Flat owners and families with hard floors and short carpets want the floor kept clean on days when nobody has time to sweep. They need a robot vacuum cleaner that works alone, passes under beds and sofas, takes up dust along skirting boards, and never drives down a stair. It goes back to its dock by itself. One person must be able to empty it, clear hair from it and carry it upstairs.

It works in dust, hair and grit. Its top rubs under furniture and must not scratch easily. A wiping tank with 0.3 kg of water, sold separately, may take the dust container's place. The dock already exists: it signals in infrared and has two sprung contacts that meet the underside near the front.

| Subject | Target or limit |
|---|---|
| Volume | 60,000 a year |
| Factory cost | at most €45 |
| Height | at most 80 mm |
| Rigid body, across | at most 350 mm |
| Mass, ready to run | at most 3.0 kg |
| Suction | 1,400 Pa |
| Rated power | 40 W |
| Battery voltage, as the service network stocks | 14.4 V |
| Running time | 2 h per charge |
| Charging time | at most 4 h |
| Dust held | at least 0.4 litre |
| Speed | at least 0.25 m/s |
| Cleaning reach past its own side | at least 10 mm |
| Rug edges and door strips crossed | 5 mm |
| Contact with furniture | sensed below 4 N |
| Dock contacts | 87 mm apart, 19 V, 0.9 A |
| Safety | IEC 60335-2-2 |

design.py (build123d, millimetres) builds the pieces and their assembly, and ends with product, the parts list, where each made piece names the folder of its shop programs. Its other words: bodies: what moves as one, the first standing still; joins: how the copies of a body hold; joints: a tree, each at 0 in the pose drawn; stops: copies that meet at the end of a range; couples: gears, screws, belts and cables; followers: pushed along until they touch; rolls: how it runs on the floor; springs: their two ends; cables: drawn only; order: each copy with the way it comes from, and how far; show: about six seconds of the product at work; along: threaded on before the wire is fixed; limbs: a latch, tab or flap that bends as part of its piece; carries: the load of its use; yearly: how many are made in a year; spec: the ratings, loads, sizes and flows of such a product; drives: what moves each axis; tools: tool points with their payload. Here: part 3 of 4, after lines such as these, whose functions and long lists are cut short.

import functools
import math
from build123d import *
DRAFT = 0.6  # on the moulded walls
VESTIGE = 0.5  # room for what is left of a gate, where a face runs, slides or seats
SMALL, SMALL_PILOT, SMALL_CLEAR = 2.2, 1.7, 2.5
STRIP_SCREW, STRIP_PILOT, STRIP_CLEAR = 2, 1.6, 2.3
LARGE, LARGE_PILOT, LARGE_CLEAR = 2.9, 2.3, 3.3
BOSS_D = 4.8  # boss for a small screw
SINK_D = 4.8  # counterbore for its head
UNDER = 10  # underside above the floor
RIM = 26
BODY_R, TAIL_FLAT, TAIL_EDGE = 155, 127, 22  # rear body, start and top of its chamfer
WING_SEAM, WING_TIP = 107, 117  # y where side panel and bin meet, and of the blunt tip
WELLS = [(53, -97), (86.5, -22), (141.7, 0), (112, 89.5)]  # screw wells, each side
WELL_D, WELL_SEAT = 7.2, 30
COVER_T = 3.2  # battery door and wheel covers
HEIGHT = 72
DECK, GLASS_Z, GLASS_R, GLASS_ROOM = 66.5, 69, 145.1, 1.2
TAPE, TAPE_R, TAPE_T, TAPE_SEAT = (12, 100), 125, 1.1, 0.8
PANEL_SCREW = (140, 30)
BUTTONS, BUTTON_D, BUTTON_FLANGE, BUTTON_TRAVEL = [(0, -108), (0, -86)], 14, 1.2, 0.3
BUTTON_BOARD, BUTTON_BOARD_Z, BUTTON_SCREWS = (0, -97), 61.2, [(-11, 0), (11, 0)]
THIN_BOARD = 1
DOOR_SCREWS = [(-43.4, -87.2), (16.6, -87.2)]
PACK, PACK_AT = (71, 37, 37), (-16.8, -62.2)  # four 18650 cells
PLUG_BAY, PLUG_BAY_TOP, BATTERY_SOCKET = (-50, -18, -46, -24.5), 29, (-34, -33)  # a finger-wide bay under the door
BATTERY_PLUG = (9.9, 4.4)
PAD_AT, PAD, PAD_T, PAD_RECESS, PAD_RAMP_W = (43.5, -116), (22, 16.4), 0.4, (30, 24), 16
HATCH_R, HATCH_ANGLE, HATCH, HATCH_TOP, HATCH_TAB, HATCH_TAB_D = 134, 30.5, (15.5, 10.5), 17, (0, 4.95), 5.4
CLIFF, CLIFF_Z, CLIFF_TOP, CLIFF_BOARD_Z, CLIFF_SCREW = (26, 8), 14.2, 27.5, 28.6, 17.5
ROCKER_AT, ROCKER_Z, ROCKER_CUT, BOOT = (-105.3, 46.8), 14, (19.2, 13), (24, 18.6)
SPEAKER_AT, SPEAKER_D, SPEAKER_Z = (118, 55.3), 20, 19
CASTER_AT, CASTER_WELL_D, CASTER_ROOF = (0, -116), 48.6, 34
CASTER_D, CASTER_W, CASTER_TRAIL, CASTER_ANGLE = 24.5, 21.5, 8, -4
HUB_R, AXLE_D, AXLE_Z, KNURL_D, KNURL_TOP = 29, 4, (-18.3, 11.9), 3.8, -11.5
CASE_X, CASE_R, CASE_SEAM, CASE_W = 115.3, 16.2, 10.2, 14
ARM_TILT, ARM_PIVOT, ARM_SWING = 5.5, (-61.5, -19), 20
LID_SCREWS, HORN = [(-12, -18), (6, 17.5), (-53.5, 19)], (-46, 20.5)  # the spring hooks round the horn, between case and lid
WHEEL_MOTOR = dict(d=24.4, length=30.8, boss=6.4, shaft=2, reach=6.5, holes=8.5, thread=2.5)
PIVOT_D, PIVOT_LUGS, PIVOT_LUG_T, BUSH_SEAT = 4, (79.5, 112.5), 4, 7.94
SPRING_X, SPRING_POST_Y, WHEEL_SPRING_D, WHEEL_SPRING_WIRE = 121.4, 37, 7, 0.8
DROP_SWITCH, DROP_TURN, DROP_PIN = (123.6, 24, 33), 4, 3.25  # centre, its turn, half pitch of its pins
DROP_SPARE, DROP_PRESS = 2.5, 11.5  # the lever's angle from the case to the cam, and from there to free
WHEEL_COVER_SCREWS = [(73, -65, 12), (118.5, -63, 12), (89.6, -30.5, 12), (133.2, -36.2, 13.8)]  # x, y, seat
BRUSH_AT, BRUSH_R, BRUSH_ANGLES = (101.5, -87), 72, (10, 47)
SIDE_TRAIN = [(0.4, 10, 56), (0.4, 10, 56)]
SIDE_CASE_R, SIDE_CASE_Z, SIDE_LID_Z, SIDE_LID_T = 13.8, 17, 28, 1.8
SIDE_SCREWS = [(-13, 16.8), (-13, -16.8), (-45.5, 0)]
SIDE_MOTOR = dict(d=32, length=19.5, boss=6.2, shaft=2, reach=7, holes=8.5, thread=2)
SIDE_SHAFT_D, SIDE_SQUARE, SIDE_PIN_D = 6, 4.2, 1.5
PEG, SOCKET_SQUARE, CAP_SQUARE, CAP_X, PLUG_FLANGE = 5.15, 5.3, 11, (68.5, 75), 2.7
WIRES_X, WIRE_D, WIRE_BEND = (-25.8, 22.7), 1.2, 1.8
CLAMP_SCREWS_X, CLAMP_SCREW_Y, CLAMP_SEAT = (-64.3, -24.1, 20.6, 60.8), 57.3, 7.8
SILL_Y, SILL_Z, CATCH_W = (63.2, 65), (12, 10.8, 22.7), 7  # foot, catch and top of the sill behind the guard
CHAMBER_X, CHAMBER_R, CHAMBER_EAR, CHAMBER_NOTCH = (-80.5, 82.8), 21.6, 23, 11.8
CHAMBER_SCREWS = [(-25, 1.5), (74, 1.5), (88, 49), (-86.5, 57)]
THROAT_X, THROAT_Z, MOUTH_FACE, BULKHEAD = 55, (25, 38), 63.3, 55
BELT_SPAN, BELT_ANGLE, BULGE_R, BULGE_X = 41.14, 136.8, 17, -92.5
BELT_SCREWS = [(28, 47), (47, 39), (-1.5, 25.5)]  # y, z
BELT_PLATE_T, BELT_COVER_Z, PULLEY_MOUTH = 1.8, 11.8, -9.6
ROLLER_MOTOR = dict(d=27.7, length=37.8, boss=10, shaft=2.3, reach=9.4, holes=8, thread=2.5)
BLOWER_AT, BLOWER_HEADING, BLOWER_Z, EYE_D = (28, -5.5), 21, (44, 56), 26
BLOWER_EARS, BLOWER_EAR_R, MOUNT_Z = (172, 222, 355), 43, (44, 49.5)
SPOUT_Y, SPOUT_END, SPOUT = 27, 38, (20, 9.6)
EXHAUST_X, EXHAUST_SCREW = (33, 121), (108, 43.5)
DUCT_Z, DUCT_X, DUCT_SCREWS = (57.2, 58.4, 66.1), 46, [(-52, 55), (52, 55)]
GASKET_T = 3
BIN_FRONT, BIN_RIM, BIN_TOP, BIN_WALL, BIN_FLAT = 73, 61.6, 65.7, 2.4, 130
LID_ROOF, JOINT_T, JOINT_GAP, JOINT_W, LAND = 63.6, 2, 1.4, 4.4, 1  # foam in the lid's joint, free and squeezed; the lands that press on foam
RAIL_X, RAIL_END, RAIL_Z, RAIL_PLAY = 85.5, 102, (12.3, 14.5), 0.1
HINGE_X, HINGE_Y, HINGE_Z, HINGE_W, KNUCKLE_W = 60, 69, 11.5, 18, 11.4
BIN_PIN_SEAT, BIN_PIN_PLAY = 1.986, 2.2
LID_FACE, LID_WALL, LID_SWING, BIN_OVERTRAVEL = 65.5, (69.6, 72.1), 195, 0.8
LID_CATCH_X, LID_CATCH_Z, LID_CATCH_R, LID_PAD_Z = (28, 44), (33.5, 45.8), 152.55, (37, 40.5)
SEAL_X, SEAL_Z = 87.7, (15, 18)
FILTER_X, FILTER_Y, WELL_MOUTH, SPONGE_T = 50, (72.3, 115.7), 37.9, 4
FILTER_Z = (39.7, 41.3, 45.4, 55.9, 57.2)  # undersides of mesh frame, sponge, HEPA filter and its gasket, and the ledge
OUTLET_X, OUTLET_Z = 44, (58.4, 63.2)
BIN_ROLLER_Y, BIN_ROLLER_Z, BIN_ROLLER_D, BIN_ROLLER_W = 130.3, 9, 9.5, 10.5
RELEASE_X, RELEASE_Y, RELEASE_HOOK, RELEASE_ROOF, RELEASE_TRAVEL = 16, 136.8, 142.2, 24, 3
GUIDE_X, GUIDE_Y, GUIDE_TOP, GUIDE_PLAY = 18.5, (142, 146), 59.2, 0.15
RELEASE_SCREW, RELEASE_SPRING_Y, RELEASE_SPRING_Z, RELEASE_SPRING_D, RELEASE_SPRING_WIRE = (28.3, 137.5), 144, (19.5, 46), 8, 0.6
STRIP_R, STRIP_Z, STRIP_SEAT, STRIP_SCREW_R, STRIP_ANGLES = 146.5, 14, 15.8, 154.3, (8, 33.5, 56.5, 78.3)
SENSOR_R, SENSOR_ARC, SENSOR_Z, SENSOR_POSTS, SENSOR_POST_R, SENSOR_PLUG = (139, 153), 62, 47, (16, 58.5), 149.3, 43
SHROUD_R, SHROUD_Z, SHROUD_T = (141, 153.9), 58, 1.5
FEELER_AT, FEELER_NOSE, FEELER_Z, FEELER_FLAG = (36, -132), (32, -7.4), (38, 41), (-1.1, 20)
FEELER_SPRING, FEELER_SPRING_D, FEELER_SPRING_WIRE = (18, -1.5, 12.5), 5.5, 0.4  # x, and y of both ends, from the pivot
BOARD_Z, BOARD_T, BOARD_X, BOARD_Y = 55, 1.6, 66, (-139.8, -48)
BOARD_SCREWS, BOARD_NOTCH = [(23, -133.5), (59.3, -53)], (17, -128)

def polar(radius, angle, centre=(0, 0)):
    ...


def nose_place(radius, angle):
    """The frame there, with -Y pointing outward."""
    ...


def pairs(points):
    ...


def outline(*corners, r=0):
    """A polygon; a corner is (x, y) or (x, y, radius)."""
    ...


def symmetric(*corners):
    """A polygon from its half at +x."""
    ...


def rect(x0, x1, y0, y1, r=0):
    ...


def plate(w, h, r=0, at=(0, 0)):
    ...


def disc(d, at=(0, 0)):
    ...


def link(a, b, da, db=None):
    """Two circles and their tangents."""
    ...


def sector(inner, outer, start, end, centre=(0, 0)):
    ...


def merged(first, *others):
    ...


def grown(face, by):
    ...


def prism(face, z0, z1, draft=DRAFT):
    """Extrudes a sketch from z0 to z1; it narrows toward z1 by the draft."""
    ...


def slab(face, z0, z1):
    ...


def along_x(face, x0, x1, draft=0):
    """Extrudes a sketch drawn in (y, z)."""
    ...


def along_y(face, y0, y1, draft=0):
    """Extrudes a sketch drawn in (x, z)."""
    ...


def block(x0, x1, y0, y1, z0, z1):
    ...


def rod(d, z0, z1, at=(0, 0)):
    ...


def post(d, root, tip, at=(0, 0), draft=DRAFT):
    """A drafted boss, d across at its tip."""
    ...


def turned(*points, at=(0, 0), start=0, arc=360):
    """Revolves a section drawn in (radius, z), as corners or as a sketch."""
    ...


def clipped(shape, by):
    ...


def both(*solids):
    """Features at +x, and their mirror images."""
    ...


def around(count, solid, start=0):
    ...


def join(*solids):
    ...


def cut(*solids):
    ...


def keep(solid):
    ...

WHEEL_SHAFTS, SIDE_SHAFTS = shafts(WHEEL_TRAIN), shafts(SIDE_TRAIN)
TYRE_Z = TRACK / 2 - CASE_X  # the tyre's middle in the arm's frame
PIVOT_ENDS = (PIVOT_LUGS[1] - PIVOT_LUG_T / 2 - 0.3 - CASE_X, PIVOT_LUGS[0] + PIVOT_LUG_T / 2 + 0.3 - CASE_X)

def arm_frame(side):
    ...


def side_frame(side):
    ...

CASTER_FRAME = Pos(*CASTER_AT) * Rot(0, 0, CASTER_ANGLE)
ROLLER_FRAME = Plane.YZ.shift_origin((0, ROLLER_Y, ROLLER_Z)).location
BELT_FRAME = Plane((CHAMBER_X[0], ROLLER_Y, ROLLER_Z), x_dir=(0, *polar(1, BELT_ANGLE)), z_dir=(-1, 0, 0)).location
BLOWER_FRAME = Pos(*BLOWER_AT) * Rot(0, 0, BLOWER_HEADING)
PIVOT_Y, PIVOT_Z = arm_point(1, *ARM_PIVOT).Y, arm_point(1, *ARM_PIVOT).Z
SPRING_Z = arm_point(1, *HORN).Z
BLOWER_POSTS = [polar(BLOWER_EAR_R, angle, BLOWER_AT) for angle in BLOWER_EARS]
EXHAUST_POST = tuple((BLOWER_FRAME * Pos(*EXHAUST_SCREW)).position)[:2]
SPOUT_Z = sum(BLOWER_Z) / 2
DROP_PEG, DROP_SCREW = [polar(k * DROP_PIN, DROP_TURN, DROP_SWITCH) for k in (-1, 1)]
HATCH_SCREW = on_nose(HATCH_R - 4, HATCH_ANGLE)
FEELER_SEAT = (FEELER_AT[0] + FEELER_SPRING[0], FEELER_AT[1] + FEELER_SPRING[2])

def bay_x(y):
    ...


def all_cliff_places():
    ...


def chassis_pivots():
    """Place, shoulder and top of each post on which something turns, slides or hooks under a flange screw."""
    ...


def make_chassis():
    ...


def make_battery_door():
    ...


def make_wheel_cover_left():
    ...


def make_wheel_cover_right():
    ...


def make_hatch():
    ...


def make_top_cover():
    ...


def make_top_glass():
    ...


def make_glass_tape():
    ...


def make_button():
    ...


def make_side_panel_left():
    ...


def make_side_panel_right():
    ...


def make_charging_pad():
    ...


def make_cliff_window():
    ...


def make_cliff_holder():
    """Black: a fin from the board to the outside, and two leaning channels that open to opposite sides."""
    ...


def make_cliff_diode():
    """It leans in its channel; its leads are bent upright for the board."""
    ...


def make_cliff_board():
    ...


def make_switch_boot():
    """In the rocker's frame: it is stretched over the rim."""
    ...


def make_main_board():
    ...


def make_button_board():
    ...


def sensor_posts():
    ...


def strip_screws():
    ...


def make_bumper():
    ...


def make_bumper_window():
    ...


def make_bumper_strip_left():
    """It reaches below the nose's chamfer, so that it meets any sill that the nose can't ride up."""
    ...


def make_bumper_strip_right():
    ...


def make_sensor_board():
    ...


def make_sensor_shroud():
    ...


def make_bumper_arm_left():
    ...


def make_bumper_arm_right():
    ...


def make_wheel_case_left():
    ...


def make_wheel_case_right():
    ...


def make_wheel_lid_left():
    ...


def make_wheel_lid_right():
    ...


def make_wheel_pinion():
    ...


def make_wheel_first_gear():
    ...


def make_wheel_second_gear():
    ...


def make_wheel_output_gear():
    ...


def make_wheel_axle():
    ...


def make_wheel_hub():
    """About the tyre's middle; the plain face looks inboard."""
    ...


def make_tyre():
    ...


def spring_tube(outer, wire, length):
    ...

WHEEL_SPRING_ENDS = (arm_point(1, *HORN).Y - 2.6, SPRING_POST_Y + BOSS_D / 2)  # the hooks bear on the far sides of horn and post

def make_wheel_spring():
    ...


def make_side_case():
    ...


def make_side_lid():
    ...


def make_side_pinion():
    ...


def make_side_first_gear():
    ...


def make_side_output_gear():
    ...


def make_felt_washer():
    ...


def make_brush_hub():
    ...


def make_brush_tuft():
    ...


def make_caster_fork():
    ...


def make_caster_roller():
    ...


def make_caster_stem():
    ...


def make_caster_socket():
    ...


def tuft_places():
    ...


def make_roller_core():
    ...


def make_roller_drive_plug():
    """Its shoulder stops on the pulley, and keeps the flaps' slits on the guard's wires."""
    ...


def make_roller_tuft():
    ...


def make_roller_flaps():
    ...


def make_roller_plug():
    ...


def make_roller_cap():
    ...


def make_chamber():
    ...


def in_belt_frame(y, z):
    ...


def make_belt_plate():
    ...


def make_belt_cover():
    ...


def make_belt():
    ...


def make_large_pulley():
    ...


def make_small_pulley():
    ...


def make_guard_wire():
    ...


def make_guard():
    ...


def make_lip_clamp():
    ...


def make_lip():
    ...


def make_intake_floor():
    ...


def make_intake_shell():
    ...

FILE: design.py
def make_exhaust_duct():
    """In the blower's frame."""
    (x0, x1), (w, h), (ear_x, ear_y) = EXHAUST_X, SPOUT, EXHAUST_SCREW
    with BuildPart() as duct:
        add(along_x(plate(w - 0.3, h - 0.3, 1.6, (SPOUT_Y, SPOUT_Z)), x0, x1, -0.9))
        add(along_x(rect(SPOUT_Y + w / 2, ear_y + 3.6, SPOUT_Z - 1.13, SPOUT_Z + 1.13), x1, ear_x - 4, DRAFT))
        cut(exhaust_room(), slab(link((ear_x - 6, ear_y), EXHAUST_SCREW, SMALL_CLEAR), 0, HEIGHT))
    return duct.part


def exhaust_room(inset=1.2, end=EXHAUST_X[1] + 1):
    return along_x(plate(SPOUT[0] - 0.3 - 2 * inset, SPOUT[1] - 0.3 - 2 * inset, 0.6, (SPOUT_Y, SPOUT_Z)), EXHAUST_X[0], end, -0.9)


GASKETS = {  # outside, opening, corner radius and thickness
    "eye": ((EYE_D + 7, EYE_D + 7), (EYE_D, EYE_D), None, 1.8),
    "filter": ((2 * FILTER_X - 0.7, FILTER_Y[1] - FILTER_Y[0] - 0.7), (2 * FILTER_X - 6.8, FILTER_Y[1] - FILTER_Y[0] - 6.8), 2.6, 2),
    "outlet": ((2 * OUTLET_X + 7, 11), (2 * OUTLET_X, 5), 1, GASKET_T),
    "inlet": ((2 * THROAT_X + 6, 18.6), (2 * THROAT_X - 1, 12.4), 1.5, GASKET_T)}


def gasket(name):
    outside, opening, r, thick = GASKETS[name]
    with BuildPart() as foam:
        add(slab((plate(*outside, r).cut(plate(*opening, r)) if r else disc(outside[0]).cut(disc(opening[0]))).face(), 0, thick))
    return foam.part


def make_eye_gasket():
    return gasket("eye")


def make_filter_gasket():
    return gasket("filter")


def make_outlet_gasket():
    return gasket("outlet")


def make_inlet_gasket():
    return gasket("inlet")


# Bin

def bin_plan(inset, front=BIN_FRONT):
    return symmetric((bay_x(front) - 0.9 - inset, front), (bay_x(170) - 0.9 - inset, 170))


def bin_body(inset, top, front=BIN_FRONT):
    edge = TAIL_EDGE - 1 + 0.66 * inset
    lean = math.tan(math.radians(DRAFT))
    round_ = turned((0, UNDER + inset), (BIN_FLAT - 0.2 * inset, UNDER + inset), (BODY_R - 0.45 - inset, edge), (BODY_R - 0.45 - inset + lean * (top - edge), top), (0, top), start=270)
    return clipped(round_, prism(bin_plan(inset + 0.3, front), UNDER - 1, top, -DRAFT))


def release_recess(more=0):
    return grown(symmetric((20, RELEASE_Y - 0.3), (23, 131.5, 2), (33, 131.5, 2), (39, 160)), more)


def release_guides(more=0):
    """The release's two guide ribs, or their grooves in the bin."""
    low = RELEASE_ROOF + RELEASE_TRAVEL
    foot = UNDER + 10 if more else low
    t = more + (low - foot) * math.tan(math.radians(DRAFT))
    return both(prism(rect(RELEASE_X - 2.4, GUIDE_X + t, GUIDE_Y[0] - t, GUIDE_Y[1] + t), foot, min(GUIDE_TOP + 0.7 * more, BIN_RIM)))


def bin_pockets(share):
    """Roller well, release recess, chimney and its guides (share 0), or their hoods in the dust room (share 1)."""
    t = share * BIN_WALL
    return [prism(release_recess(t), UNDER - 1, RELEASE_ROOF + t),
            prism(rect(-RELEASE_X - 0.9 - t, RELEASE_X + 0.9 + t, RELEASE_Y - 0.3 - t, 170), UNDER + 10, BIN_RIM + 2 * (1 - share)),
            *release_guides(GUIDE_PLAY + t),
            prism(plate(BIN_ROLLER_W + 1.2 + 2 * t, BIN_ROLLER_D + 1 + 2 * t, at=(0, BIN_ROLLER_Y - 0.1)), UNDER - 1, BIN_ROLLER_Z + BIN_ROLLER_D / 2 + 0.6 + t)]


def rail_groove(more=0):
    return along_x(rect(BIN_FRONT - 5, RAIL_END + 1 + more, RAIL_Z[0] - RAIL_PLAY - more, RAIL_Z[1] + RAIL_PLAY + more), 100, RAIL_X - 0.4 - more, 0)


def bin_ear():
    """The rear wall runs on over the wing's tip; its foot is bevelled to ride up on it."""
    wall = turned((BODY_R - 1.6, RIM + 1.3), (BODY_R - 1, RIM + 0.3), (BODY_R - 0.45, RIM + 0.3), (BODY_R - 0.1, BIN_RIM), (BODY_R - 1.95, BIN_RIM), start=40, arc=20)
    return clipped(wall, block(bay_x(122) - 2, 200, WING_SEAM + 0.7, 200, 0, HEIGHT))


def hinge_bore(d):
    return along_x(disc(d, (HINGE_Y, HINGE_Z)), HINGE_X - HINGE_W / 2 - 1, HINGE_X + HINGE_W / 2 + 1)


def catch_window(end=160):
    """In the rear wall, wide enough for a fingertip."""
    return block(LID_CATCH_X[0] - 0.5, LID_CATCH_X[1] + 0.5, 142, end, LID_CATCH_Z[0] - 0.5, LID_CATCH_Z[1] + 0.2)


def joint_y(z):
    """The front edges of the base's side walls run parallel to the back of the lid."""
    return LID_WALL[1] + JOINT_GAP - (LID_ROOF - z) * math.tan(math.radians(DRAFT))


def before_joint(more=0):
    low = SEAL_Z[0] + 0.3
    return along_x(outline((60, low), (joint_y(low) + more, low), (joint_y(HEIGHT) + more, HEIGHT), (60, HEIGHT)), -100, 100)


def rim_band(outer, inner, front):
    """A band along the base's rim and round the chimney, between two distances from the outside."""
    def within(t):
        chimney = rect(-RELEASE_X - 0.5 - t, RELEASE_X + 0.5 + t, RELEASE_Y + 0.1 - t, 170)
        return (bin_plan(t - 0.25, 60) & disc(2 * (BODY_R - t))).face().cut(chimney).face()
    return within(outer).cut(within(inner), rect(-200, 200, 0, front)).face()

def make_bin_base():
    inside = bin_body(1, BIN_RIM)
    with BuildPart() as base:
        add(bin_body(0, BIN_RIM))
        cut(bin_body(BIN_WALL, BIN_RIM + 1, BIN_FRONT - 5))
        standing = [*bin_pockets(1), *both(rail_groove(1.8), post(BOSS_D, RELEASE_ROOF, RELEASE_ROOF + 6.3, RELEASE_SCREW)),
                    along_x(outline((BIN_FRONT, UNDER), (BIN_FRONT + 2.1, UNDER), (BIN_FRONT + 1.9, SEAL_Z[1] + 1.5), (BIN_FRONT + 0.1, SEAL_Z[1] + 1.5)), -100, 100)]  # lip for the seal
        join(*[clipped(solid, inside) for solid in standing])
        join(*both(bin_ear()), slab(rim_band(0.8, 0.8 + LAND, BIN_FRONT - 1), BIN_RIM, LID_ROOF - JOINT_GAP))
        cut(before_joint())
        lug = link((HINGE_Y, HINGE_Z), (BIN_FRONT + 1, HINGE_Z + 0.5), 5, 4)
        gussets = outline(*[(HINGE_X + k * (HINGE_W / 2 + w), y) for k, w, y in ((-1, 0, HINGE_Y + 1.3), (1, 0, HINGE_Y + 1.3), (1, 2.5, BIN_FRONT + 0.5), (-1, 2.5, BIN_FRONT + 0.5))])
        join(*both(*[along_x(lug, HINGE_X + k * (KNUCKLE_W / 2 + 0.3), HINGE_X + k * HINGE_W / 2) for k in (1, -1)],
                   *[clipped(along_x(lug, HINGE_X + k * HINGE_W / 2, HINGE_X + k * HINGE_W), slab(gussets, 0, RIM)) for k in (1, -1)],
                   along_x(outline((BIN_ROLLER_Y - 4, UNDER + 2), (BIN_ROLLER_Y - 2.4, BIN_ROLLER_Z - 1.6), (BIN_ROLLER_Y + 2.4, BIN_ROLLER_Z - 1.6), (BIN_ROLLER_Y + 4, UNDER + 3)), BIN_ROLLER_W / 2 + 0.7, 10.2)))
        cut(*bin_pockets(0), *both(rail_groove(), hinge_bore(BIN_PIN_SEAT), rod(SMALL_PILOT, RELEASE_ROOF - 1, RELEASE_ROOF + 5.1, RELEASE_SCREW)),
            along_x(link((BIN_ROLLER_Y, BIN_ROLLER_Z), (BIN_ROLLER_Y, 0), 1.96), -9.1, 9.1), slab(outline((-49, 86, 1), (-44, 81.5, 1), (49, 81.5, 3), (49, 111, 3), (-49, 111, 3)), 0, UNDER + 0.3), catch_window())
        cut(prism(rect(GUIDE_X, GUIDE_X + GUIDE_PLAY + VESTIGE + 0.1, *GUIDE_Y), RELEASE_ROOF, RELEASE_ROOF + RELEASE_TRAVEL + 2))  # clears the gate on the release's guide
    return base.part


def filter_well(more):
    return rect(-FILTER_X - more, FILTER_X + more, FILTER_Y[0] - more, FILTER_Y[1] + more, 3 + more)


def lid_mouths():
    return plate(2 * THROAT_X - 1, 12.4, 1.5, (0, sum(THROAT_Z) / 2)), rect(-OUTLET_X, OUTLET_X, *OUTLET_Z, 1)


def lid_inlet():
    return along_y(lid_mouths()[0], LID_FACE - 1, LID_WALL[1] + 0.5, DRAFT)


def lid_outlet():
    return along_y(lid_mouths()[1], LID_FACE - 1, FILTER_Y[0] + 2.4, DRAFT)


def frame_window(x0=FILTER_X - 1, x1=FILTER_X + 4):
    """For the barbs of the mesh frame; it lies on the dirty side of the HEPA filter."""
    return block(x0, x1, sum(FILTER_Y) / 2 - 4.4, sum(FILTER_Y) / 2 + 4.4, FILTER_Z[0], FILTER_Z[0] + 3)


def lid_catch():
    """A springy tongue that lies on the wall and shuts its window; the thumb pad below the barb is flush with the outside."""
    (x0, x1), (low, high), r = LID_CATCH_X, LID_CATCH_Z, LID_CATCH_R
    tip, lean = low - 2, (LID_ROOF - low + 2) * math.tan(math.radians(DRAFT))
    tongue = turned((r - 1.7, LID_ROOF), (r - 1.7 + lean, tip), (r - lean, tip), (r, LID_ROOF), start=70, arc=14)
    pad = turned((r - 1, low), (r - 0.2, low), (BODY_R - 0.4, LID_PAD_Z[0]), (BODY_R - 0.4, LID_PAD_Z[1]), (r + 0.9, high), (r - 1, high), start=70, arc=14)
    return [clipped(tongue, prism(rect(x0 - 3.5, x1 + 3.5, 100, 200), LID_ROOF, 0)), clipped(pad, block(x0, x1, 100, 200, 0, HEIGHT))]


def make_bin_lid():
    (front, back), roof, low = LID_WALL, LID_ROOF, HINGE_Z + 2.9
    half, spout = bay_x(front) - 0.6, LID_FACE + 1.4
    with BuildPart() as lid:
        add(slab((bin_plan(-0.2, front) & disc(2 * BODY_R)).face().cut(rect(-RELEASE_X - 0.5, RELEASE_X + 0.5, RELEASE_Y - 0.5, 170)).face(), roof, BIN_TOP))
        add(clipped(prism(rect(-half, half, 60, back), roof, low), block(-100, 100, front, 100, 0, HEIGHT)))
        cut(*both(block(RAIL_X - 0.4, 100, 60, 80, 0, RAIL_Z[1] + 1)))
        join(prism(filter_well(1.9), roof + 1, WELL_MOUTH), *lid_catch())
        # Spouts with a narrow land for the foam, ribs that stop the bin, and the knuckles
        join(along_y(plate(2 * THROAT_X + 4, 17, 2.5, (0, sum(THROAT_Z) / 2)), front, spout, 1), along_y(rect(-OUTLET_X - 3, OUTLET_X + 3, OUTLET_Z[0] - 2.4, BIN_TOP, 1), front, spout, 1),
             *[along_y(grown(mouth, LAND), spout, LID_FACE) for mouth in lid_mouths()],
             *[along_y(rect(x - 1.2, x + 1.2, low, THROAT_Z[0] - 1.8), front, SILL_Y[1] + BIN_OVERTRAVEL, 1) for x in (-31, 0, 31)],
             *both(along_x(merged(disc(5, (HINGE_Y, HINGE_Z)), rect(front, HINGE_Y + 2.5, HINGE_Z, low + 1)), HINGE_X - KNUCKLE_W / 2, HINGE_X + KNUCKLE_W / 2)))
        cut(prism(filter_well(0.2), WELL_MOUTH, FILTER_Z[4]), prism(filter_well(-1.8), FILTER_Z[4], roof), lid_inlet(), lid_outlet(), *both(hinge_bore(BIN_PIN_PLAY), frame_window()))
    return lid.part


def rim_gasket_outline():
    """It is notched for the lid's tongue."""
    tongue = (rect(LID_CATCH_X[0] - 3.7, LID_CATCH_X[1] + 3.7, 100, 200) & disc(2 * LID_CATCH_R + 0.2)).face()
    return rim_band(0.1, JOINT_W, LID_WALL[1] + JOINT_T).cut(tongue).face()


def make_rim_gasket():
    with BuildPart() as foam:
        add(slab(rim_gasket_outline(), 0, JOINT_T))
    return foam.part


def side_gasket_outline():
    """In (x, z); its foot is notched for the end of the seal."""
    low, step, outer = SEAL_Z[0] + 0.7, SEAL_Z[0] + 5.4, bay_x(BIN_FRONT) - 0.9
    return outline((SEAL_X - 0.1, low), (outer, low), (outer, LID_ROOF), (outer - JOINT_W, LID_ROOF), (outer - JOINT_W, step), (SEAL_X - 0.1, step))


def make_side_gasket():
    with BuildPart() as foam:
        add(slab(side_gasket_outline(), -JOINT_T / 2, JOINT_T / 2))
    return foam.part


def make_bin_seal():
    with BuildPart() as seal:
        add(along_x(outline(*SEAL_SECTION), -SEAL_X, SEAL_X))
    return seal.part


SEAL_SECTION = [(BIN_FRONT + y, SEAL_Z[0] + z) for y, z in ((0.15, 0), (0.15, 4.5), (1.8, 4.5), (1.8, 1.5), (2.9, 1.5), (2.9, 5.5), (-0.9, 5.5), (-1, 3), (-1.8, 2), (-1.8, 1), (-1, 0))]  # it clips over the lip


def make_mesh_frame():
    low, mesh, top = FILTER_Z[:3]
    x, y, cell = FILTER_X - 0.1, sum(FILTER_Y) / 2, (2 * FILTER_X - 17) / 3
    with BuildPart() as frame:
        add(prism(filter_well(-0.1), low, top))
        cut(prism(filter_well(-1.4), mesh - 0.2, HEIGHT, -DRAFT), *[slab(plate(cell, FILTER_Y[1] - FILTER_Y[0] - 9, 2, (k * (cell + 3), y)), 0, HEIGHT) for k in (-1, 0, 1)])
        # The end bars spring: pinching their tabs draws the barbs out of the lid
        cut(*both(block(x - 2.6, x - 1.3, y - 17, y + 17, 0, mesh)))
        join(*both(along_y(outline((x - 0.5, low), (x + 1.05, low), (x + 1.05, low + 0.5), (x - 0.5, low + 3.2)), y - 4, y + 4), prism(rect(x - 1.3, x, y - 6, y + 6), low, low - 8)))
    return frame.part


def make_mesh():
    with BuildPart() as mesh:
        add(slab(rect(3 - FILTER_X, FILTER_X - 3, FILTER_Y[0] + 2, FILTER_Y[1] - 2, 2), FILTER_Z[1] - 0.2, FILTER_Z[1]))
    return mesh.part


def make_sponge():
    with BuildPart() as sponge:
        add(slab(filter_well(-1.5), FILTER_Z[1], FILTER_Z[1] + SPONGE_T))
    return sponge.part


def make_hepa_filter():
    low, high = FILTER_Z[2:4]
    pleats, half = 24, FILTER_X - 2.5
    fold = [(-half + half * k / pleats, (low + 0.5, high - 1.7)[k % 2]) for k in range(2 * pleats + 1)]
    with BuildPart() as hepa:
        add(slab(filter_well(-0.35).cut(filter_well(-2.8)).face(), low, high))
        add(along_y(outline(*fold, *[(x, z + 1.4) for x, z in fold[::-1]]), FILTER_Y[0] + 2, FILTER_Y[1] - 2))
    return hepa.part


def make_bin_roller():
    r, half = BIN_ROLLER_D / 2, BIN_ROLLER_W / 2
    with BuildPart() as roller:
        add(turned((BIN_PIN_PLAY / 2, -half), (r - 0.25, -half, 0.8), (r, 0), (r - 0.25, half, 0.8), (BIN_PIN_PLAY / 2, half)))
    return roller.part


def make_release():
    low, ledge, x = RELEASE_ROOF + RELEASE_TRAVEL, RELEASE_SPRING_Z[1] + 2, RELEASE_X
    plan = lambda t: (rect(t - x, x - t, RELEASE_Y + t, 160) & disc(2 * (BODY_R - 0.5 - t))).face()
    with BuildPart() as release:
        add(prism(plan(0), low, ledge))
        # The blade with its three hooks, the guides and the spring's peg
        add(prism(rect(0.25 - x, x - 0.25, RELEASE_Y + 0.25, RELEASE_Y + 3), ledge, DECK - 0.4))
        ramp = outline((RELEASE_Y + 1, ledge), (RELEASE_HOOK + 0.2, ledge), (RELEASE_HOOK, DECK), (RELEASE_HOOK, DECK + 2), (RELEASE_HOOK - 0.6, DECK + 2), (RELEASE_Y + 0.6, DECK - 0.4))
        join(*[clipped(along_x(ramp, at - 2, at + 2), prism(plate(2.2, 20, at=(at, RELEASE_HOOK)), ledge, HEIGHT)) for at in (-7, 0, 7)])
        join(*release_guides(), *both(prism(rect(x - 2.4, x - 0.25, RELEASE_Y + 1, GUIDE_Y[0] + 1), ledge, GUIDE_TOP)))
        cut(prism(plan(1.8), low - 1, ledge - 2))
        add(prism(disc(RELEASE_SPRING_D - 1.8, (0, RELEASE_SPRING_Y)).cut(disc(3, (0, RELEASE_SPRING_Y))).face(), ledge - 2, ledge - 12))
        join(*[block(-11, 11, y, y + 1.2, ledge, ledge + 0.7) for y in (144, 147, 150)])  # thumb ribs
    return release.part


def make_release_plate():
    (x, y), low, at = RELEASE_SCREW, RELEASE_ROOF - 2, (0, RELEASE_SPRING_Y)
    with BuildPart() as cover:
        add(slab((release_recess(-0.5) & disc(2 * BODY_R - 5)).face(), low, RELEASE_ROOF))
        join(post(14, low, RELEASE_SPRING_Z[0] - 3, at), *both(slab(rect(RELEASE_X + 1, RELEASE_X + 2.6, RELEASE_Y + 1, 150), low - 2.6, low), rod(8.4, low - 2.2, low, RELEASE_SCREW)))
        cut(prism(disc(RELEASE_SPRING_D + 1, at), RELEASE_ROOF + 1, RELEASE_SPRING_Z[0]), rod(11, 0, RELEASE_SPRING_Z[0] - 1.6, at), rod(4, 0, RIM, at),
            *both(rod(SMALL_CLEAR, 0, RIM, (x, y)), rod(SINK_D + 0.6, 0, low, (x, y))))
    return cover.part


def make_release_spring():
    return spring_tube(RELEASE_SPRING_D, RELEASE_SPRING_WIRE, RELEASE_SPRING_Z[1] - RELEASE_SPRING_Z[0])


def make_bumper_spring():
    return spring_tube(FEELER_SPRING_D, FEELER_SPRING_WIRE, FEELER_SPRING[2] - FEELER_SPRING[1])


# Pins with a straight knurl at one end, which holds them in their plastic seats

PINS = {"pivot": (PIVOT_D, 36, 4), "caster": (2.5, 30, 3.5), "stub": (3, 12, 5), "bin": (2, HINGE_W, 3)}  # diameter, length, length of the knurl


def pin_section(name):
    d, length, _ = PINS[name]
    r, edge = d / 2, d / 10
    return [(0, 0), (r - edge, 0), (r, edge), (r, length - edge), (r - edge, length), (0, length)]


def knurled_pin(name):
    with BuildPart() as pin:
        add(turned(*pin_section(name)))
    return pin.part


def make_arm_pivot():
    return knurled_pin("pivot")


def make_caster_axle():
    return knurled_pin("caster")


def make_stub():
    return knurled_pin("stub")


def make_bin_pin():
    return knurled_pin("bin")


# Bought parts, drawn to their sizes

def pan_screw(d, length, head, high, pointed=True):
    r = d / 2
    with BuildPart() as screw:
        tip = [(0.2, -length), (r, 0.8 * d - length)] if pointed else [(r - 0.25, -length), (r, 0.25 - length)]
        add(turned((0, -length), *tip, (r, 0), (head / 2, 0), (head / 2, 0.55 * high), (0.33 * head, high), (0, high)))
        cut(block(-0.26 * head, 0.26 * head, -0.25, 0.25, 0.45 * high, high), block(-0.25, 0.25, -0.26 * head, 0.26 * head, 0.45 * high, high))
    return screw.part


@functools.cache
def make_tapping_screw(d, length):
    return pan_screw(d, length, 1.9 * d, 0.83 * d)


@functools.cache
def make_machine_screw(d, length):
    return pan_screw(d, length, 2 * d, {2: 1.6, 2.5: 2.1}[d], False)


@functools.cache
def make_flange_screw(head=7.6):
    with BuildPart() as screw:
        add(make_tapping_screw(SMALL, 6.5))
        add(rod(head, 0, 0.7))
    return screw.part


@functools.cache
def make_dowel(d, length):
    with BuildPart() as dowel:
        add(rod(d, 0, length))
        chamfer(dowel.edges().filter_by(GeomType.CIRCLE), 0.1 * d)
    return dowel.part


@functools.cache
def make_ring(bore, outside, length):
    with BuildPart() as ring:
        add(slab(disc(outside).cut(disc(bore)).face(), 0, length))
        chamfer(ring.edges().filter_by(GeomType.CIRCLE), 0.15)
    return ring.part


def motor_can(size):
    """The front lies on z = 0 and the shaft points to +z; the screws lie along y."""
    r, length = size["d"] / 2, size["length"]
    with BuildPart() as can:
        add(turned((0, 1.4), (size["boss"] / 2, 1.4), (size["boss"] / 2, 0), (r, 0, 0.9), (r, 3 - length), (r - 0.4, 3 - length), (r - 0.4, -length), (3.5, -length), (3.5, -length - 1.5), (0, -length - 1.5)))
        join(*[block(-1.2, 1.2, k * (r - 3.4) - 0.2, k * (r - 3.4) + 0.2, -length - 3.2, -length) for k in (1, -1)])  # terminals
        cut(rod(size["shaft"] + 0.04, -length - 2, 2), *[rod(size["thread"], -4, 1, (0, k * size["holes"])) for k in (1, -1)])
    return can.part


def motor_shaft(size, tail=1):
    with BuildPart() as shaft:
        add(rod(size["shaft"], -size["length"] - tail, size["reach"]))
        chamfer(shaft.edges().group_by(Axis.Z)[-1], 0.2)
    return shaft.part


def make_side_motor():
    return motor_can(SIDE_MOTOR)


def make_side_rotor():
    return motor_shaft(SIDE_MOTOR)


def make_roller_motor():
    return motor_can(ROLLER_MOTOR)


def make_roller_rotor():
    return motor_shaft(ROLLER_MOTOR)


def make_wheel_motor():
    low = -WHEEL_MOTOR["length"] - 3
    with BuildPart() as motor:
        add(motor_can(WHEEL_MOTOR))
        add(slab(merged(disc(23), rect(-15.5, 0, -7, 7, 1)).cut(disc(4)).face(), low, low + 1.2))  # Hall board
        join(block(-15.5, -10.5, -6.5, 6.5, low - 4, low), *[block(-1.5, 1.5, k * 8, k * 9.6, low - 3, low) for k in (1, -1)])  # socket and sensors
    return motor.part


def make_wheel_rotor():
    low = -WHEEL_MOTOR["length"] - 3.4
    with BuildPart() as rotor:
        add(motor_shaft(WHEEL_MOTOR, 6))
        add(rod(14.5, low - 3, low))  # magnet disc
    return rotor.part


def volute(inset):
    """The blower's scroll widens clockwise from the tongue to the outlet."""
    top = SPOUT_Y + SPOUT[0] / 2 + 1.2 - inset
    tongue = SPOUT_Y - SPOUT[0] / 2 - 1.2 + inset
    first = 30.4 - inset
    start = math.degrees(math.asin(tongue / first))
    spiral = [polar(first + (top - first) * k / 8, start - (start + 270) * k / 8) for k in range(9)]
    end = SPOUT_END + 2 * inset
    return Face(Wire([*[Edge.make_three_point_arc(*spiral[k:k + 3]) for k in range(0, 8, 2)], *Wire.make_polygon([spiral[-1], (end, top), (end, tongue), spiral[0]], close=False).edges()]))


def make_blower():
    (low, high), ear = BLOWER_Z, MOUNT_Z[0] + 2
    with BuildPart() as blower:
        add(slab(volute(0), low, high))
        join(rod(26, low - 13, low), *[slab(link(polar(26, a - BLOWER_HEADING), polar(BLOWER_EAR_R, a - BLOWER_HEADING), 13, 10.4), ear, ear + 1.5) for a in BLOWER_EARS])
        cut(slab(volute(1.2), low + 1.2, high - 1.2), rod(EYE_D, high - 2, high + 1), rod(3.04, low - 11, high), *[rod(7, low, high, polar(BLOWER_EAR_R, a - BLOWER_HEADING)) for a in BLOWER_EARS])
    return blower.part


def make_impeller():
    low, high = BLOWER_Z[0] + 1.8, BLOWER_Z[1] - 1.8
    with BuildPart() as impeller:
        join(rod(55, low, low + 1), rod(3, low - 12.5, low), turned((0, low), (7, low), (7, low + 1), (2.5, low + 4), (0, low + 4)), slab(disc(55).cut(disc(EYE_D)).face(), high - 0.8, high))
        join(*around(9, slab(sector(17.6, 18.5, -62, 6, (10, 16)), low, high)))
        keep(rod(55, 0, HEIGHT))
    return impeller.part


def make_blower_mount():
    low, high = MOUNT_Z
    with BuildPart() as mount:
        add(turned((2.46, low), (4.6, low), (4.6, low + 2), (3.5, low + 2), (3.5, low + 3.5), (4.6, low + 3.5), (4.6, high), (2.46, high)))
    return mount.part


def make_battery():
    length, w, h = PACK
    with BuildPart() as pack:
        add(along_x(plate(w, h, w / 4 - 0.05, (0, h / 2)), -length / 2, length / 2))
        cut(*[along_x(disc(5, at), -length / 2 + 3, length / 2 - 3) for at in ((w / 2 + 1.7, h / 2), (-w / 2 - 1.7, h / 2), (0, h + 1.7), (0, -1.7))])  # the sleeve sinks between the cells
    return pack.part


def make_battery_socket():
    """It hangs in the roof of the plug's bay, mouth down."""
    w, h = BATTERY_PLUG
    with BuildPart() as socket:
        join(slab(plate(w + 2.3, h + 2.3), -4, 12), slab(plate(w + 6, h + 2.3), -1, 0))
        join(*both(along_y(outline((w / 2 + 1.1, 1.85), (w / 2 + 1.8, 1.9), (w / 2 + 1.1, 7)), -1.5, 1.5)))  # snap wedges
        cut(slab(grown(battery_key(), -0.02), -5, 4))  # the grip of its contacts
    return socket.part


def battery_key():
    w, h = BATTERY_PLUG
    return symmetric((w / 2, -h / 2), (w / 2, h / 2 - 1), (w / 2 - 1, h / 2))


def make_battery_plug():
    with BuildPart() as plug:
        add(slab(battery_key(), -10, 4))
        add(slab(plate(BATTERY_PLUG[0] + 1, BATTERY_PLUG[1] + 1.6), -10, -8.5))  # grip
    return plug.part


def make_rocker_housing():
    w, h = ROCKER_CUT
    with BuildPart() as housing:
        join(slab(plate(21, 15, 1), 0, 2), slab(plate(w - 0.3, h - 0.3), -12.5, 0), *[block(x - 0.4, x + 0.4, -2.4, 2.4, -20, -12) for x in (0, 7)])
        join(*both(along_y(outline((w / 2 - 0.2, -2.05), (w / 2 + 0.55, -2.1), (w / 2 - 0.2, -8)), -2.9, 2.9)))  # snap wedges
        cut(slab(plate(w - 2.3, h - 1.7), -4.6, 3), along_y(disc(1.3, (0, 1)), 0.4 - h / 2, h / 2 - 0.4))
    return housing.part


def make_rocker():
    r, half = ROCKER_CUT[0] / 2 - 1.3, ROCKER_CUT[1] / 2 - 1
    with BuildPart() as rocker:
        add(along_y((disc(2 * r) & outline((0, 1.3), (r, 2.8), (r, -2), (-r, -2), (-r, 2.8))).face(), -half, half).moved(Pos(0, 0, 1) * Rot(0, -10, 0)))
        add(along_y(disc(1.2, (0, 1)), -half - 0.55, half + 0.55))
    return rocker.part


SWITCH_HINGE, SWITCH_LEVER = (-5.4, 5.2), 12.8


def make_drop_switch():
    with BuildPart() as case:
        add(slab(rect(-6.4, 6.4, -1.5, 5, 0.4), -2.9, 2.9))
        join(*[block(x - 0.25, x + 0.25, -5, -1, -0.6, 0.6) for x in (-5.08, 0, 5.08)])
        cut(*[rod(2.1, -3, 3, (k * DROP_PIN, 0)) for k in (1, -1)], rod(1.3, -1.7, 1.7, SWITCH_HINGE), block(-2.75, -0.25, 2.2, 6, -0.85, 0.85))
    return case.part


def make_drop_lever():
    turn = Pos(*SWITCH_HINGE) * Rot(0, 0, DROP_SPARE)
    with BuildPart() as lever:
        join(rod(1.2, -1.6, 1.6, SWITCH_HINGE), block(0, SWITCH_LEVER, -0.15, 0.15, -1.6, 1.6).moved(turn), along_y(disc(1.6, (3.9, 0)), -1.9, -0.1).moved(turn))
    return lever.part


def make_tact_switch():
    with BuildPart() as case:
        add(slab(plate(6, 6, 0.3), 0, 3.4))
        cut(rod(3.6, 1.2, 4))
    return case.part


def make_tact_plunger():
    with BuildPart() as plunger:
        add(rod(3.5, 1.2 + BUTTON_TRAVEL, 4.3))
    return plunger.part


def make_light_barrier():
    """It hangs from z = 0, with its slot along x."""
    with BuildPart() as barrier:
        add(slab(plate(6.4, 13.4), -10.3, 0))
        cut(slab(plate(8, 5), -11, -2.6))
    return barrier.part


def make_speaker():
    r = SPEAKER_D / 2
    with BuildPart() as speaker:
        add(turned((0, 1.2), (3.6, 1.4), (r - 1.6, 0.5), (r - 1.6, 0), (r, 0), (r, 1), (7.5, 2.5), (5, 2.5), (5, 4, 0.5), (0, 4)))
    return speaker.part


# Places

SIDES, FLIP = (1, -1), Rot(180, 0, 0)
TO_X, TO_Y = Rot(0, 90, 0), Rot(-90, 0, 0)  # lay a piece's z along x or y
ARMS = [arm_frame(side) for side in SIDES]
SIDE_RATIOS = [-wheel / pinion for _, pinion, wheel in SIDE_TRAIN]
BRUSH_TURNS = [angle - 90 + 90 * side for side, angle in zip(SIDES, BRUSH_ANGLES)]
BRUSHES = [side_frame(side) * Rot(0, 0, turn) for side, turn in zip(SIDES, BRUSH_TURNS)]
SIDE_GEARS = [side_frame(side) * Pos(SIDE_SHAFTS[1], 0) * Rot(0, 0, turn * SIDE_RATIOS[1]) for side, turn in zip(SIDES, BRUSH_TURNS)]
SIDE_PINIONS = [side_frame(side) * Pos(SIDE_SHAFTS[0], 0) * Rot(0, 0, turn * math.prod(SIDE_RATIOS)) for side, turn in zip(SIDES, BRUSH_TURNS)]
SIDE_MOTORS = [side_frame(side) * Pos(SIDE_SHAFTS[0], 0, SIDE_LID_Z + SIDE_LID_T) * FLIP for side in SIDES]
DROP_SWITCHES = [Pos(*DROP_SWITCH) * Rot(0, 0, 180 + DROP_TURN), Pos(*pairs([DROP_SWITCH])[1]) * Rot(0, 0, -DROP_TURN) * FLIP]
ROCKER_FRAME = Pos(*ROCKER_AT, ROCKER_Z) * FLIP
CASTER_AXLE = CASTER_FRAME * Pos(0, CASTER_TRAIL, CASTER_D / 2) * TO_X
BIN_AXLE = Pos(0, BIN_ROLLER_Y, BIN_ROLLER_Z) * TO_X
ROLLER_MOTOR_FRAME = BELT_FRAME * Pos(BELT_SPAN, 0)
BARRIERS = pairs([(FEELER_AT[0], FEELER_AT[1] + FEELER_FLAG[1])])
BUMPER_SPRINGS = pairs([(FEELER_SEAT[0], FEELER_AT[1] + FEELER_SPRING[1], sum(FEELER_Z) / 2)])


if __name__ == "__main__":
    small, short, long_ = (make_tapping_screw(SMALL, length) for length in (8, 6.5, 9.5))
    pivots, tuft, bristles = chassis_pivots(), make_brush_tuft(), make_roller_tuft()

    def copies(make, places):
        piece = make()
        return [place * piece for place in places]

    def on_shaft(k):
        return [arm * Pos(WHEEL_SHAFTS[k], 0) for arm in ARMS]

    assembly = Compound(children=[
        Location() * make_chassis(),  # Chassis-1
        Location() * make_top_cover(),  # Top cover-1
        Location() * make_top_glass(),  # Top glass-1
        *copies(make_glass_tape, [Rot(0, 0, 90 * k) * Pos(TAPE_R, 0, GLASS_Z - TAPE_SEAT) for k in range(4)]),  # Glass tape
        *[Pos(*at, WELL_SEAT) * FLIP * make_tapping_screw(LARGE, 9.5) for at in pairs(WELLS)],  # Top screw
        Location() * make_side_panel_left(),  # Left side panel-1
        Location() * make_side_panel_right(),  # Right side panel-1
        *[Pos(*at, RIM + 2.2) * small for at in pairs([PANEL_SCREW])],  # Panel screw
        Location() * make_battery_door(),  # Battery door-1
        *[Pos(*at, UNDER + 2) * FLIP * small for at in DOOR_SCREWS],  # Door screw
        Pos(*PACK_AT, UNDER + COVER_T + 0.1) * make_battery(),  # Battery-1
        Pos(*BATTERY_SOCKET, PLUG_BAY_TOP) * make_battery_socket(),  # Battery socket-1
        Pos(*BATTERY_SOCKET, PLUG_BAY_TOP) * make_battery_plug(),  # Battery plug-1
        *copies(make_hatch, [nose_place(HATCH_R, side * HATCH_ANGLE) for side in SIDES]),  # Hatch
        *[Pos(*at, HATCH_TOP + 2) * short for at in pairs([HATCH_SCREW])],  # Hatch screw
        *copies(make_charging_pad, [Pos(*at) for at in pairs([PAD_AT])]),  # Charging pad
        *copies(make_cliff_window, all_cliff_places()),  # Cliff window
        *copies(make_cliff_holder, all_cliff_places()),  # Cliff holder
        *copies(make_cliff_diode, [place * Rot(0, 0, 180) for place in all_cliff_places()]),  # Cliff emitter
        *copies(make_cliff_diode, all_cliff_places()),  # Cliff receiver
        *copies(make_cliff_board, [place * Pos(0, 0, CLIFF_BOARD_Z) for place in all_cliff_places()]),  # Cliff board
        *[place * Pos(CLIFF_SCREW, 0, CLIFF_BOARD_Z + THIN_BOARD) * short for place in all_cliff_places()],  # Cliff screw
        ROCKER_FRAME * make_rocker_housing(),  # Main switch-1
        ROCKER_FRAME * make_rocker(),  # Rocker-1
        ROCKER_FRAME * make_switch_boot(),  # Switch boot-1
        Pos(*SPEAKER_AT, SPEAKER_Z) * make_speaker(),  # Speaker-1
        Pos(0, 0, BOARD_Z) * make_main_board(),  # Main board-1
        *[Pos(*at, BOARD_Z + BOARD_T) * small for at in pairs(BOARD_SCREWS)],  # Board screw
        *copies(make_light_barrier, [Pos(*at, BOARD_Z) for at in BARRIERS]),  # Light barrier
        Pos(*BUTTON_BOARD, BUTTON_BOARD_Z) * make_button_board(),  # Button board-1
        *[Pos(BUTTON_BOARD[0] + x, BUTTON_BOARD[1] + y, BUTTON_BOARD_Z) * FLIP * short for x, y in BUTTON_SCREWS],  # Button board screw
        *copies(make_tact_switch, [Pos(*at, BUTTON_BOARD_Z + THIN_BOARD) for at in BUTTONS]),  # Tactile switch
        *copies(make_tact_plunger, [Pos(*at, BUTTON_BOARD_Z + THIN_BOARD) for at in BUTTONS]),  # Tactile plunger
        *copies(make_button, [Pos(*at) for at in BUTTONS]),  # Button

        Location() * make_wheel_cover_left(),  # Left wheel cover-1
        Location() * make_wheel_cover_right(),  # Right wheel cover-1
        *[Pos(*at) * FLIP * small for at in pairs(WHEEL_COVER_SCREWS)],  # Wheel cover screw
        *copies(make_arm_pivot, [Pos(side * sum(PIVOT_LUGS) / 2, PIVOT_Y, PIVOT_Z) * Rot(0, side * 90, 0) * Pos(0, 0, -18) for side in SIDES]),  # Arm pivot
        ARMS[0] * make_wheel_case_left(),  # Left wheel arm-1
        ARMS[1] * make_wheel_case_right(),  # Right wheel arm-1
        ARMS[0] * make_wheel_lid_left(),  # Left arm lid-1
        ARMS[1] * make_wheel_lid_right(),  # Right arm lid-1
        *[arm * Pos(x, side * y, CASE_SEAM + 1.9) * small for x, y in LID_SCREWS for side, arm in zip(SIDES, ARMS)],  # Arm lid screw
        *copies(make_wheel_motor, on_shaft(0)),  # Wheel motor
        *copies(make_wheel_rotor, on_shaft(0)),  # Wheel rotor
        *[place * Pos(0, k * WHEEL_MOTOR["holes"], 2) * make_machine_screw(2.5, 5) for k in SIDES for place in on_shaft(0)],  # Wheel motor screw
        *copies(make_wheel_pinion, on_shaft(0)),  # Wheel pinion
        *copies(make_wheel_first_gear, on_shaft(1)),  # First wheel gear
        *copies(make_wheel_second_gear, on_shaft(2)),  # Second wheel gear
        *[place * Pos(0, 0, z) * make_dowel(2, 12) for k, z in ((1, 1), (2, 1.7)) for place in on_shaft(k)],  # Wheel gear pin
        *copies(make_wheel_output_gear, ARMS),  # Axle gear
        *copies(make_wheel_axle, ARMS),  # Axle
        *[arm * Pos(0, 0, z) * make_ring(AXLE_D + 0.01, 8, 4) for z in (-2, KNURL_TOP + 0.3) for arm in ARMS],  # Axle bush
        *[arm * Pos(ARM_PIVOT[0], side * ARM_PIVOT[1], PIVOT_ENDS[1]) * make_ring(PIVOT_D + 0.03, 8, 4) for side, arm in zip(SIDES, ARMS)],  # Pivot bush
        *copies(make_wheel_hub, [arm * Pos(0, 0, TYRE_Z) for arm in ARMS]),  # Wheel hub
        *copies(make_tyre, [arm * Pos(0, 0, TYRE_Z) * Rot(0, 0, side * ARM_TILT) for side, arm in zip(SIDES, ARMS)]),  # Tyre
        *copies(make_wheel_spring, [Pos(side * SPRING_X, WHEEL_SPRING_ENDS[0], SPRING_Z) * TO_Y for side in SIDES]),  # Wheel spring
        *[Pos(*at, top) * make_flange_screw() for at, _, top in pivots[7:]],  # Spring screw
        *copies(make_drop_switch, DROP_SWITCHES),  # Drop switch
        *copies(make_drop_lever, DROP_SWITCHES),  # Drop lever
        *[Pos(*at, DROP_SWITCH[2] + 2.9) * make_tapping_screw(STRIP_SCREW, 12) for at in pairs([DROP_SCREW])],  # Drop switch screw

        Pos(*CASTER_AT) * make_caster_socket(),  # Caster socket-1
        CASTER_FRAME * make_caster_fork(),  # Caster fork-1
        CASTER_FRAME * make_caster_stem(),  # Caster stem-1
        CASTER_AXLE * Pos(0, 0, -15) * make_caster_axle(),  # Caster axle-1
        CASTER_AXLE * make_caster_roller(),  # Caster roller-1

        *copies(make_side_case, map(side_frame, SIDES)),  # Brush gear case
        *copies(make_side_lid, map(side_frame, SIDES)),  # Brush gear lid
        *[side_frame(side) * Pos(*at, SIDE_LID_Z + SIDE_LID_T) * long_ for at in SIDE_SCREWS for side in SIDES],  # Brush gearbox screw

        *copies(make_side_motor, SIDE_MOTORS),  # Brush motor
        *copies(make_side_rotor, SIDE_MOTORS),  # Brush rotor
        *[place * Pos(0, k * SIDE_MOTOR["holes"], SIDE_LID_T) * make_machine_screw(2, 4) for k in SIDES for place in SIDE_MOTORS],  # Brush motor screw
        *copies(make_side_pinion, SIDE_PINIONS),  # Brush pinion
        *copies(make_side_first_gear, SIDE_GEARS),  # First brush gear
        *[place * Pos(0, 0, SIDE_CASE_Z - 0.2) * make_dowel(SIDE_PIN_D, 12) for place in SIDE_GEARS],  # Brush gear pin
        *copies(make_side_output_gear, BRUSHES),  # Brush shaft gear
        *copies(make_felt_washer, BRUSHES),  # Felt washer
        *copies(make_brush_hub, BRUSHES),  # Brush hub
        *[place * Rot(0, 0, 120 * k) * tuft for k in range(3) for place in BRUSHES],  # Brush tuft

        Location() * make_chamber(),  # Roller chamber-1
        *[Pos(*at, CHAMBER_EAR + 2) * small for at in CHAMBER_SCREWS],  # Chamber screw
        BELT_FRAME * make_belt_plate(),  # Belt plate-1
        BELT_FRAME * make_belt_cover(),  # Belt cover-1
        *[BELT_FRAME * Pos(*in_belt_frame(*at), BELT_PLATE_T + 1.7) * small for at in BELT_SCREWS],  # Belt cover screw
        ROLLER_MOTOR_FRAME * make_roller_motor(),  # Roller motor-1
        ROLLER_MOTOR_FRAME * make_roller_rotor(),  # Roller rotor-1
        *[ROLLER_MOTOR_FRAME * Pos(0, k * ROLLER_MOTOR["holes"], BELT_PLATE_T) * make_machine_screw(2.5, 5) for k in SIDES],  # Roller motor screw
        ROLLER_MOTOR_FRAME * make_small_pulley(),  # Small pulley-1
        BELT_FRAME * make_large_pulley(),  # Large pulley-1
        BELT_FRAME * make_belt(),  # Belt-1
        BELT_FRAME * Pos(0, 0, BELT_PLATE_T - 5) * make_ring(10, 12.9, 5),  # Bearing inner ring-1
        BELT_FRAME * Pos(0, 0, BELT_PLATE_T - 5) * make_ring(13.3, 19, 5),  # Bearing outer ring-1
        BELT_FRAME * Pos(0, 0, BELT_COVER_Z - 12.2) * make_stub(),  # Pulley journal-1
        ROLLER_FRAME * make_roller_core(),  # Roller core-1
        ROLLER_FRAME * make_roller_flaps(),  # Roller flaps-1
        *[ROLLER_FRAME * place * bristles for place in tuft_places()],  # Roller tuft
        ROLLER_FRAME * make_roller_drive_plug(),  # Roller drive plug-1
        ROLLER_FRAME * make_roller_plug(),  # Roller plug-1
        ROLLER_FRAME * Pos(0, 0, CAP_X[1] - 13.5) * make_stub(),  # Roller stub-1
        ROLLER_FRAME * make_roller_cap(),  # Roller cap-1
        ROLLER_FRAME * Pos(0, 0, CAP_X[0]) * make_ring(3.04, 6, 4),  # Roller bush-1
        Location() * make_guard(),  # Guard-1
        *copies(make_guard_wire, [Pos(x, 0) for x in WIRES_X]),  # Guard wire
        Location() * make_lip(),  # Lip-1
        Location() * make_lip_clamp(),  # Lip clamp-1
        *[Pos(x, CLAMP_SCREW_Y, CLAMP_SEAT) * FLIP * short for x in CLAMP_SCREWS_X],  # Lip screw

        BLOWER_FRAME * make_blower(),  # Blower-1
        BLOWER_FRAME * make_impeller(),  # Impeller-1
        *copies(make_blower_mount, [Pos(*at) for at in BLOWER_POSTS]),  # Blower mount
        *[Pos(*at, top) * make_flange_screw() for at, _, top in pivots[4:7]],  # Blower screw
        BLOWER_FRAME * make_exhaust_duct(),  # Exhaust duct-1
        Pos(*EXHAUST_POST, SPOUT_Z + 1) * small,  # Exhaust screw-1
        Location() * make_intake_floor(),  # Intake floor-1
        Location() * make_intake_shell(),  # Intake shell-1
        *[Pos(*at, DUCT_Z[1]) * small for at in DUCT_SCREWS],  # Intake screw
        Pos(*BLOWER_AT, DUCT_Z[0]) * FLIP * make_eye_gasket(),  # Eye gasket-1
        Pos(0, MOUTH_FACE, sum(OUTLET_Z) / 2) * TO_Y * make_outlet_gasket(),  # Outlet gasket-1
        Pos(0, MOUTH_FACE, sum(THROAT_Z) / 2) * TO_Y * make_inlet_gasket(),  # Inlet gasket-1

        Location() * make_bumper(),  # Bumper-1
        Location() * make_bumper_window(),  # Bumper window-1
        Location() * make_bumper_strip_left(),  # Left bumper strip-1
        Location() * make_bumper_strip_right(),  # Right bumper strip-1
        *[Pos(*at, STRIP_SEAT) * FLIP * make_tapping_screw(STRIP_SCREW, 10) for at in strip_screws()],  # Strip screw
        Pos(0, 0, SENSOR_Z) * make_sensor_board(),  # Sensor board-1
        Location() * make_sensor_shroud(),  # Sensor shroud-1
        *[Pos(*at, SENSOR_Z + THIN_BOARD + SHROUD_T) * small for at in sensor_posts()],  # Sensor board screw
        *[Pos(*at, top) * make_flange_screw(10) for at, _, top in pivots[2:4]],  # Bumper screw
        Pos(*FEELER_AT) * make_bumper_arm_left(),  # Left bumper arm-1
        Pos(*pairs([FEELER_AT])[1]) * make_bumper_arm_right(),  # Right bumper arm-1
        *[Pos(*at, top) * make_flange_screw() for at, _, top in pivots[:2]],  # Bumper arm screw
        *copies(make_bumper_spring, [Pos(*at) * TO_Y for at in BUMPER_SPRINGS]),  # Bumper spring

        Location() * make_bin_base(),  # Bin base-1
        Location() * make_bin_lid(),  # Bin lid-1
        *copies(make_bin_pin, [Pos(side * (HINGE_X + HINGE_W / 2), HINGE_Y, HINGE_Z) * Rot(0, -side * 90, 0) for side in SIDES]),  # Bin hinge pin
        Location() * make_bin_seal(),  # Bin seal-1
        Pos(0, 0, LID_ROOF - JOINT_T) * make_rim_gasket(),  # Rim gasket-1
        *copies(make_side_gasket, [Pos(0, joint_y(0) - JOINT_GAP + JOINT_T / 2) * Rot(90 - DRAFT, 90 - 90 * side, 0) for side in SIDES]),  # Side gasket
        Location() * make_mesh_frame(),  # Mesh frame-1
        Location() * make_mesh(),  # Mesh-1
        Location() * make_sponge(),  # Sponge filter-1
        Location() * make_hepa_filter(),  # HEPA filter-1
        Pos(0, sum(FILTER_Y) / 2, FILTER_Z[3]) * make_filter_gasket(),  # Filter gasket-1
        BIN_AXLE * make_bin_roller(),  # Bin roller-1
        BIN_AXLE * Pos(0, 0, -HINGE_W / 2) * make_bin_pin(),  # Bin roller pin-1
        Location() * make_release(),  # Bin release-1
        Pos(0, RELEASE_SPRING_Y, RELEASE_SPRING_Z[0]) * make_release_spring(),  # Release spring-1
        Location() * make_release_plate(),  # Release plate-1
        *[Pos(*at, RELEASE_ROOF - 2) * FLIP * short for at in pairs([RELEASE_SCREW])],  # Release screw
    ])


# The product

UP, DOWN, LEFT, RIGHT, BACK, AHEAD = [0, 0, 1], [0, 0, -1], [1, 0, 0], [-1, 0, 0], [0, 1, 0], [0, -1, 0]
HANDS = [(1, "left", 1), (2, "right", -1)]  # copy, name and side
BLACK, GREY, WHITE, BLUE = "#161616 plastic", "#77797b plastic", "white plastic", "#24507a clear"
CORES = ("red", "black", "yellow", "white", "blue", "green")


def numbered(name, count):
    return [f"{name}-{k + 1}" for k in range(count)]


def of_side(name, copy, count):
    """The copies on one side, where the two sides alternate."""
    return [f"{name}-{copy + 2 * k}" for k in range(count)]


def made(material, finish, *names, **more):
    return {name: {"folder": name.lower().replace(" ", "_"), "material": material, "finish": finish, **more} for name in names}


def standard(size, *names):
    return {name: {"bought": size, **({"finish": "blackened steel"} if "TAPPING" in size else {})} for name in names}


def bought(what, material, finish, grams, **more):
    return {"bought": what, "material": material, "finish": finish, "grams": grams, **more}


def motor(name, rotor, what, size, grams):
    pitch = {2: 0.4, 2.5: 0.45}[size["thread"]]
    holes = [{"male": False, "d": size["thread"], "pitch": pitch, "from": [0, k * size["holes"], 0], "to": [0, k * size["holes"], -4]} for k in SIDES]
    return {name: bought(what, "steel", "zinc steel", grams, threads=holes), rotor: {"bought": what, "material": "steel", "finish": "steel"}}


def point(place):
    return [round(v, 3) for v in place.position]


def hinge(name, on, at, axis, **more):
    return {"name": name, "type": "hinge", "on": on, "moves": name, "at": list(at), "axis": list(axis), **more}


def slide(name, on, at, axis, travel, **more):
    return {"name": name, "type": "slide", "on": on, "moves": name, "at": list(at), "axis": axis, "range": [0, travel], **more}


def put(names, way=None, travel=30, **more):
    return {"put": [names] if isinstance(names, str) else names, **({"from": list(way), "travel": travel} if way else {}), **more}


def group(name, *steps):
    return {"group": name, "steps": list(steps)}


def wheel_module(n, hand, side):
    out, inward, Hand = [side, 0, 0], [-side, 0, 0], hand.title()
    return [
        group(f"{hand} wheel", put(f"Wheel hub-{n}"), put(f"Tyre-{n}", in_place="poured")),  # injected round the hub
        group(f"{hand} wheel module", put(f"{Hand} wheel arm-1"), put(f"Axle bush-{n}", out), put([f"Axle bush-{n + 2}", f"Pivot bush-{n}"], inward), put(of_side("Wheel gear pin", n, 2), out),
              put([f"Wheel motor-{n}", f"Wheel rotor-{n}"], inward, 60), put(of_side("Wheel motor screw", n, 2), out), put(f"Wheel pinion-{n}", out),
              put(f"First wheel gear-{n}", out), put(f"Second wheel gear-{n}", out), put(f"Axle gear-{n}", out), put(f"Axle-{n}", out, 45), put(f"@{hand} wheel", inward, 50),
              put(f"{Hand} arm lid-1", out), put(of_side("Arm lid screw", n, 3), out), put(f"{Hand} wheel cover-1", DOWN), put(f"Arm pivot-{n}", inward, 60))]
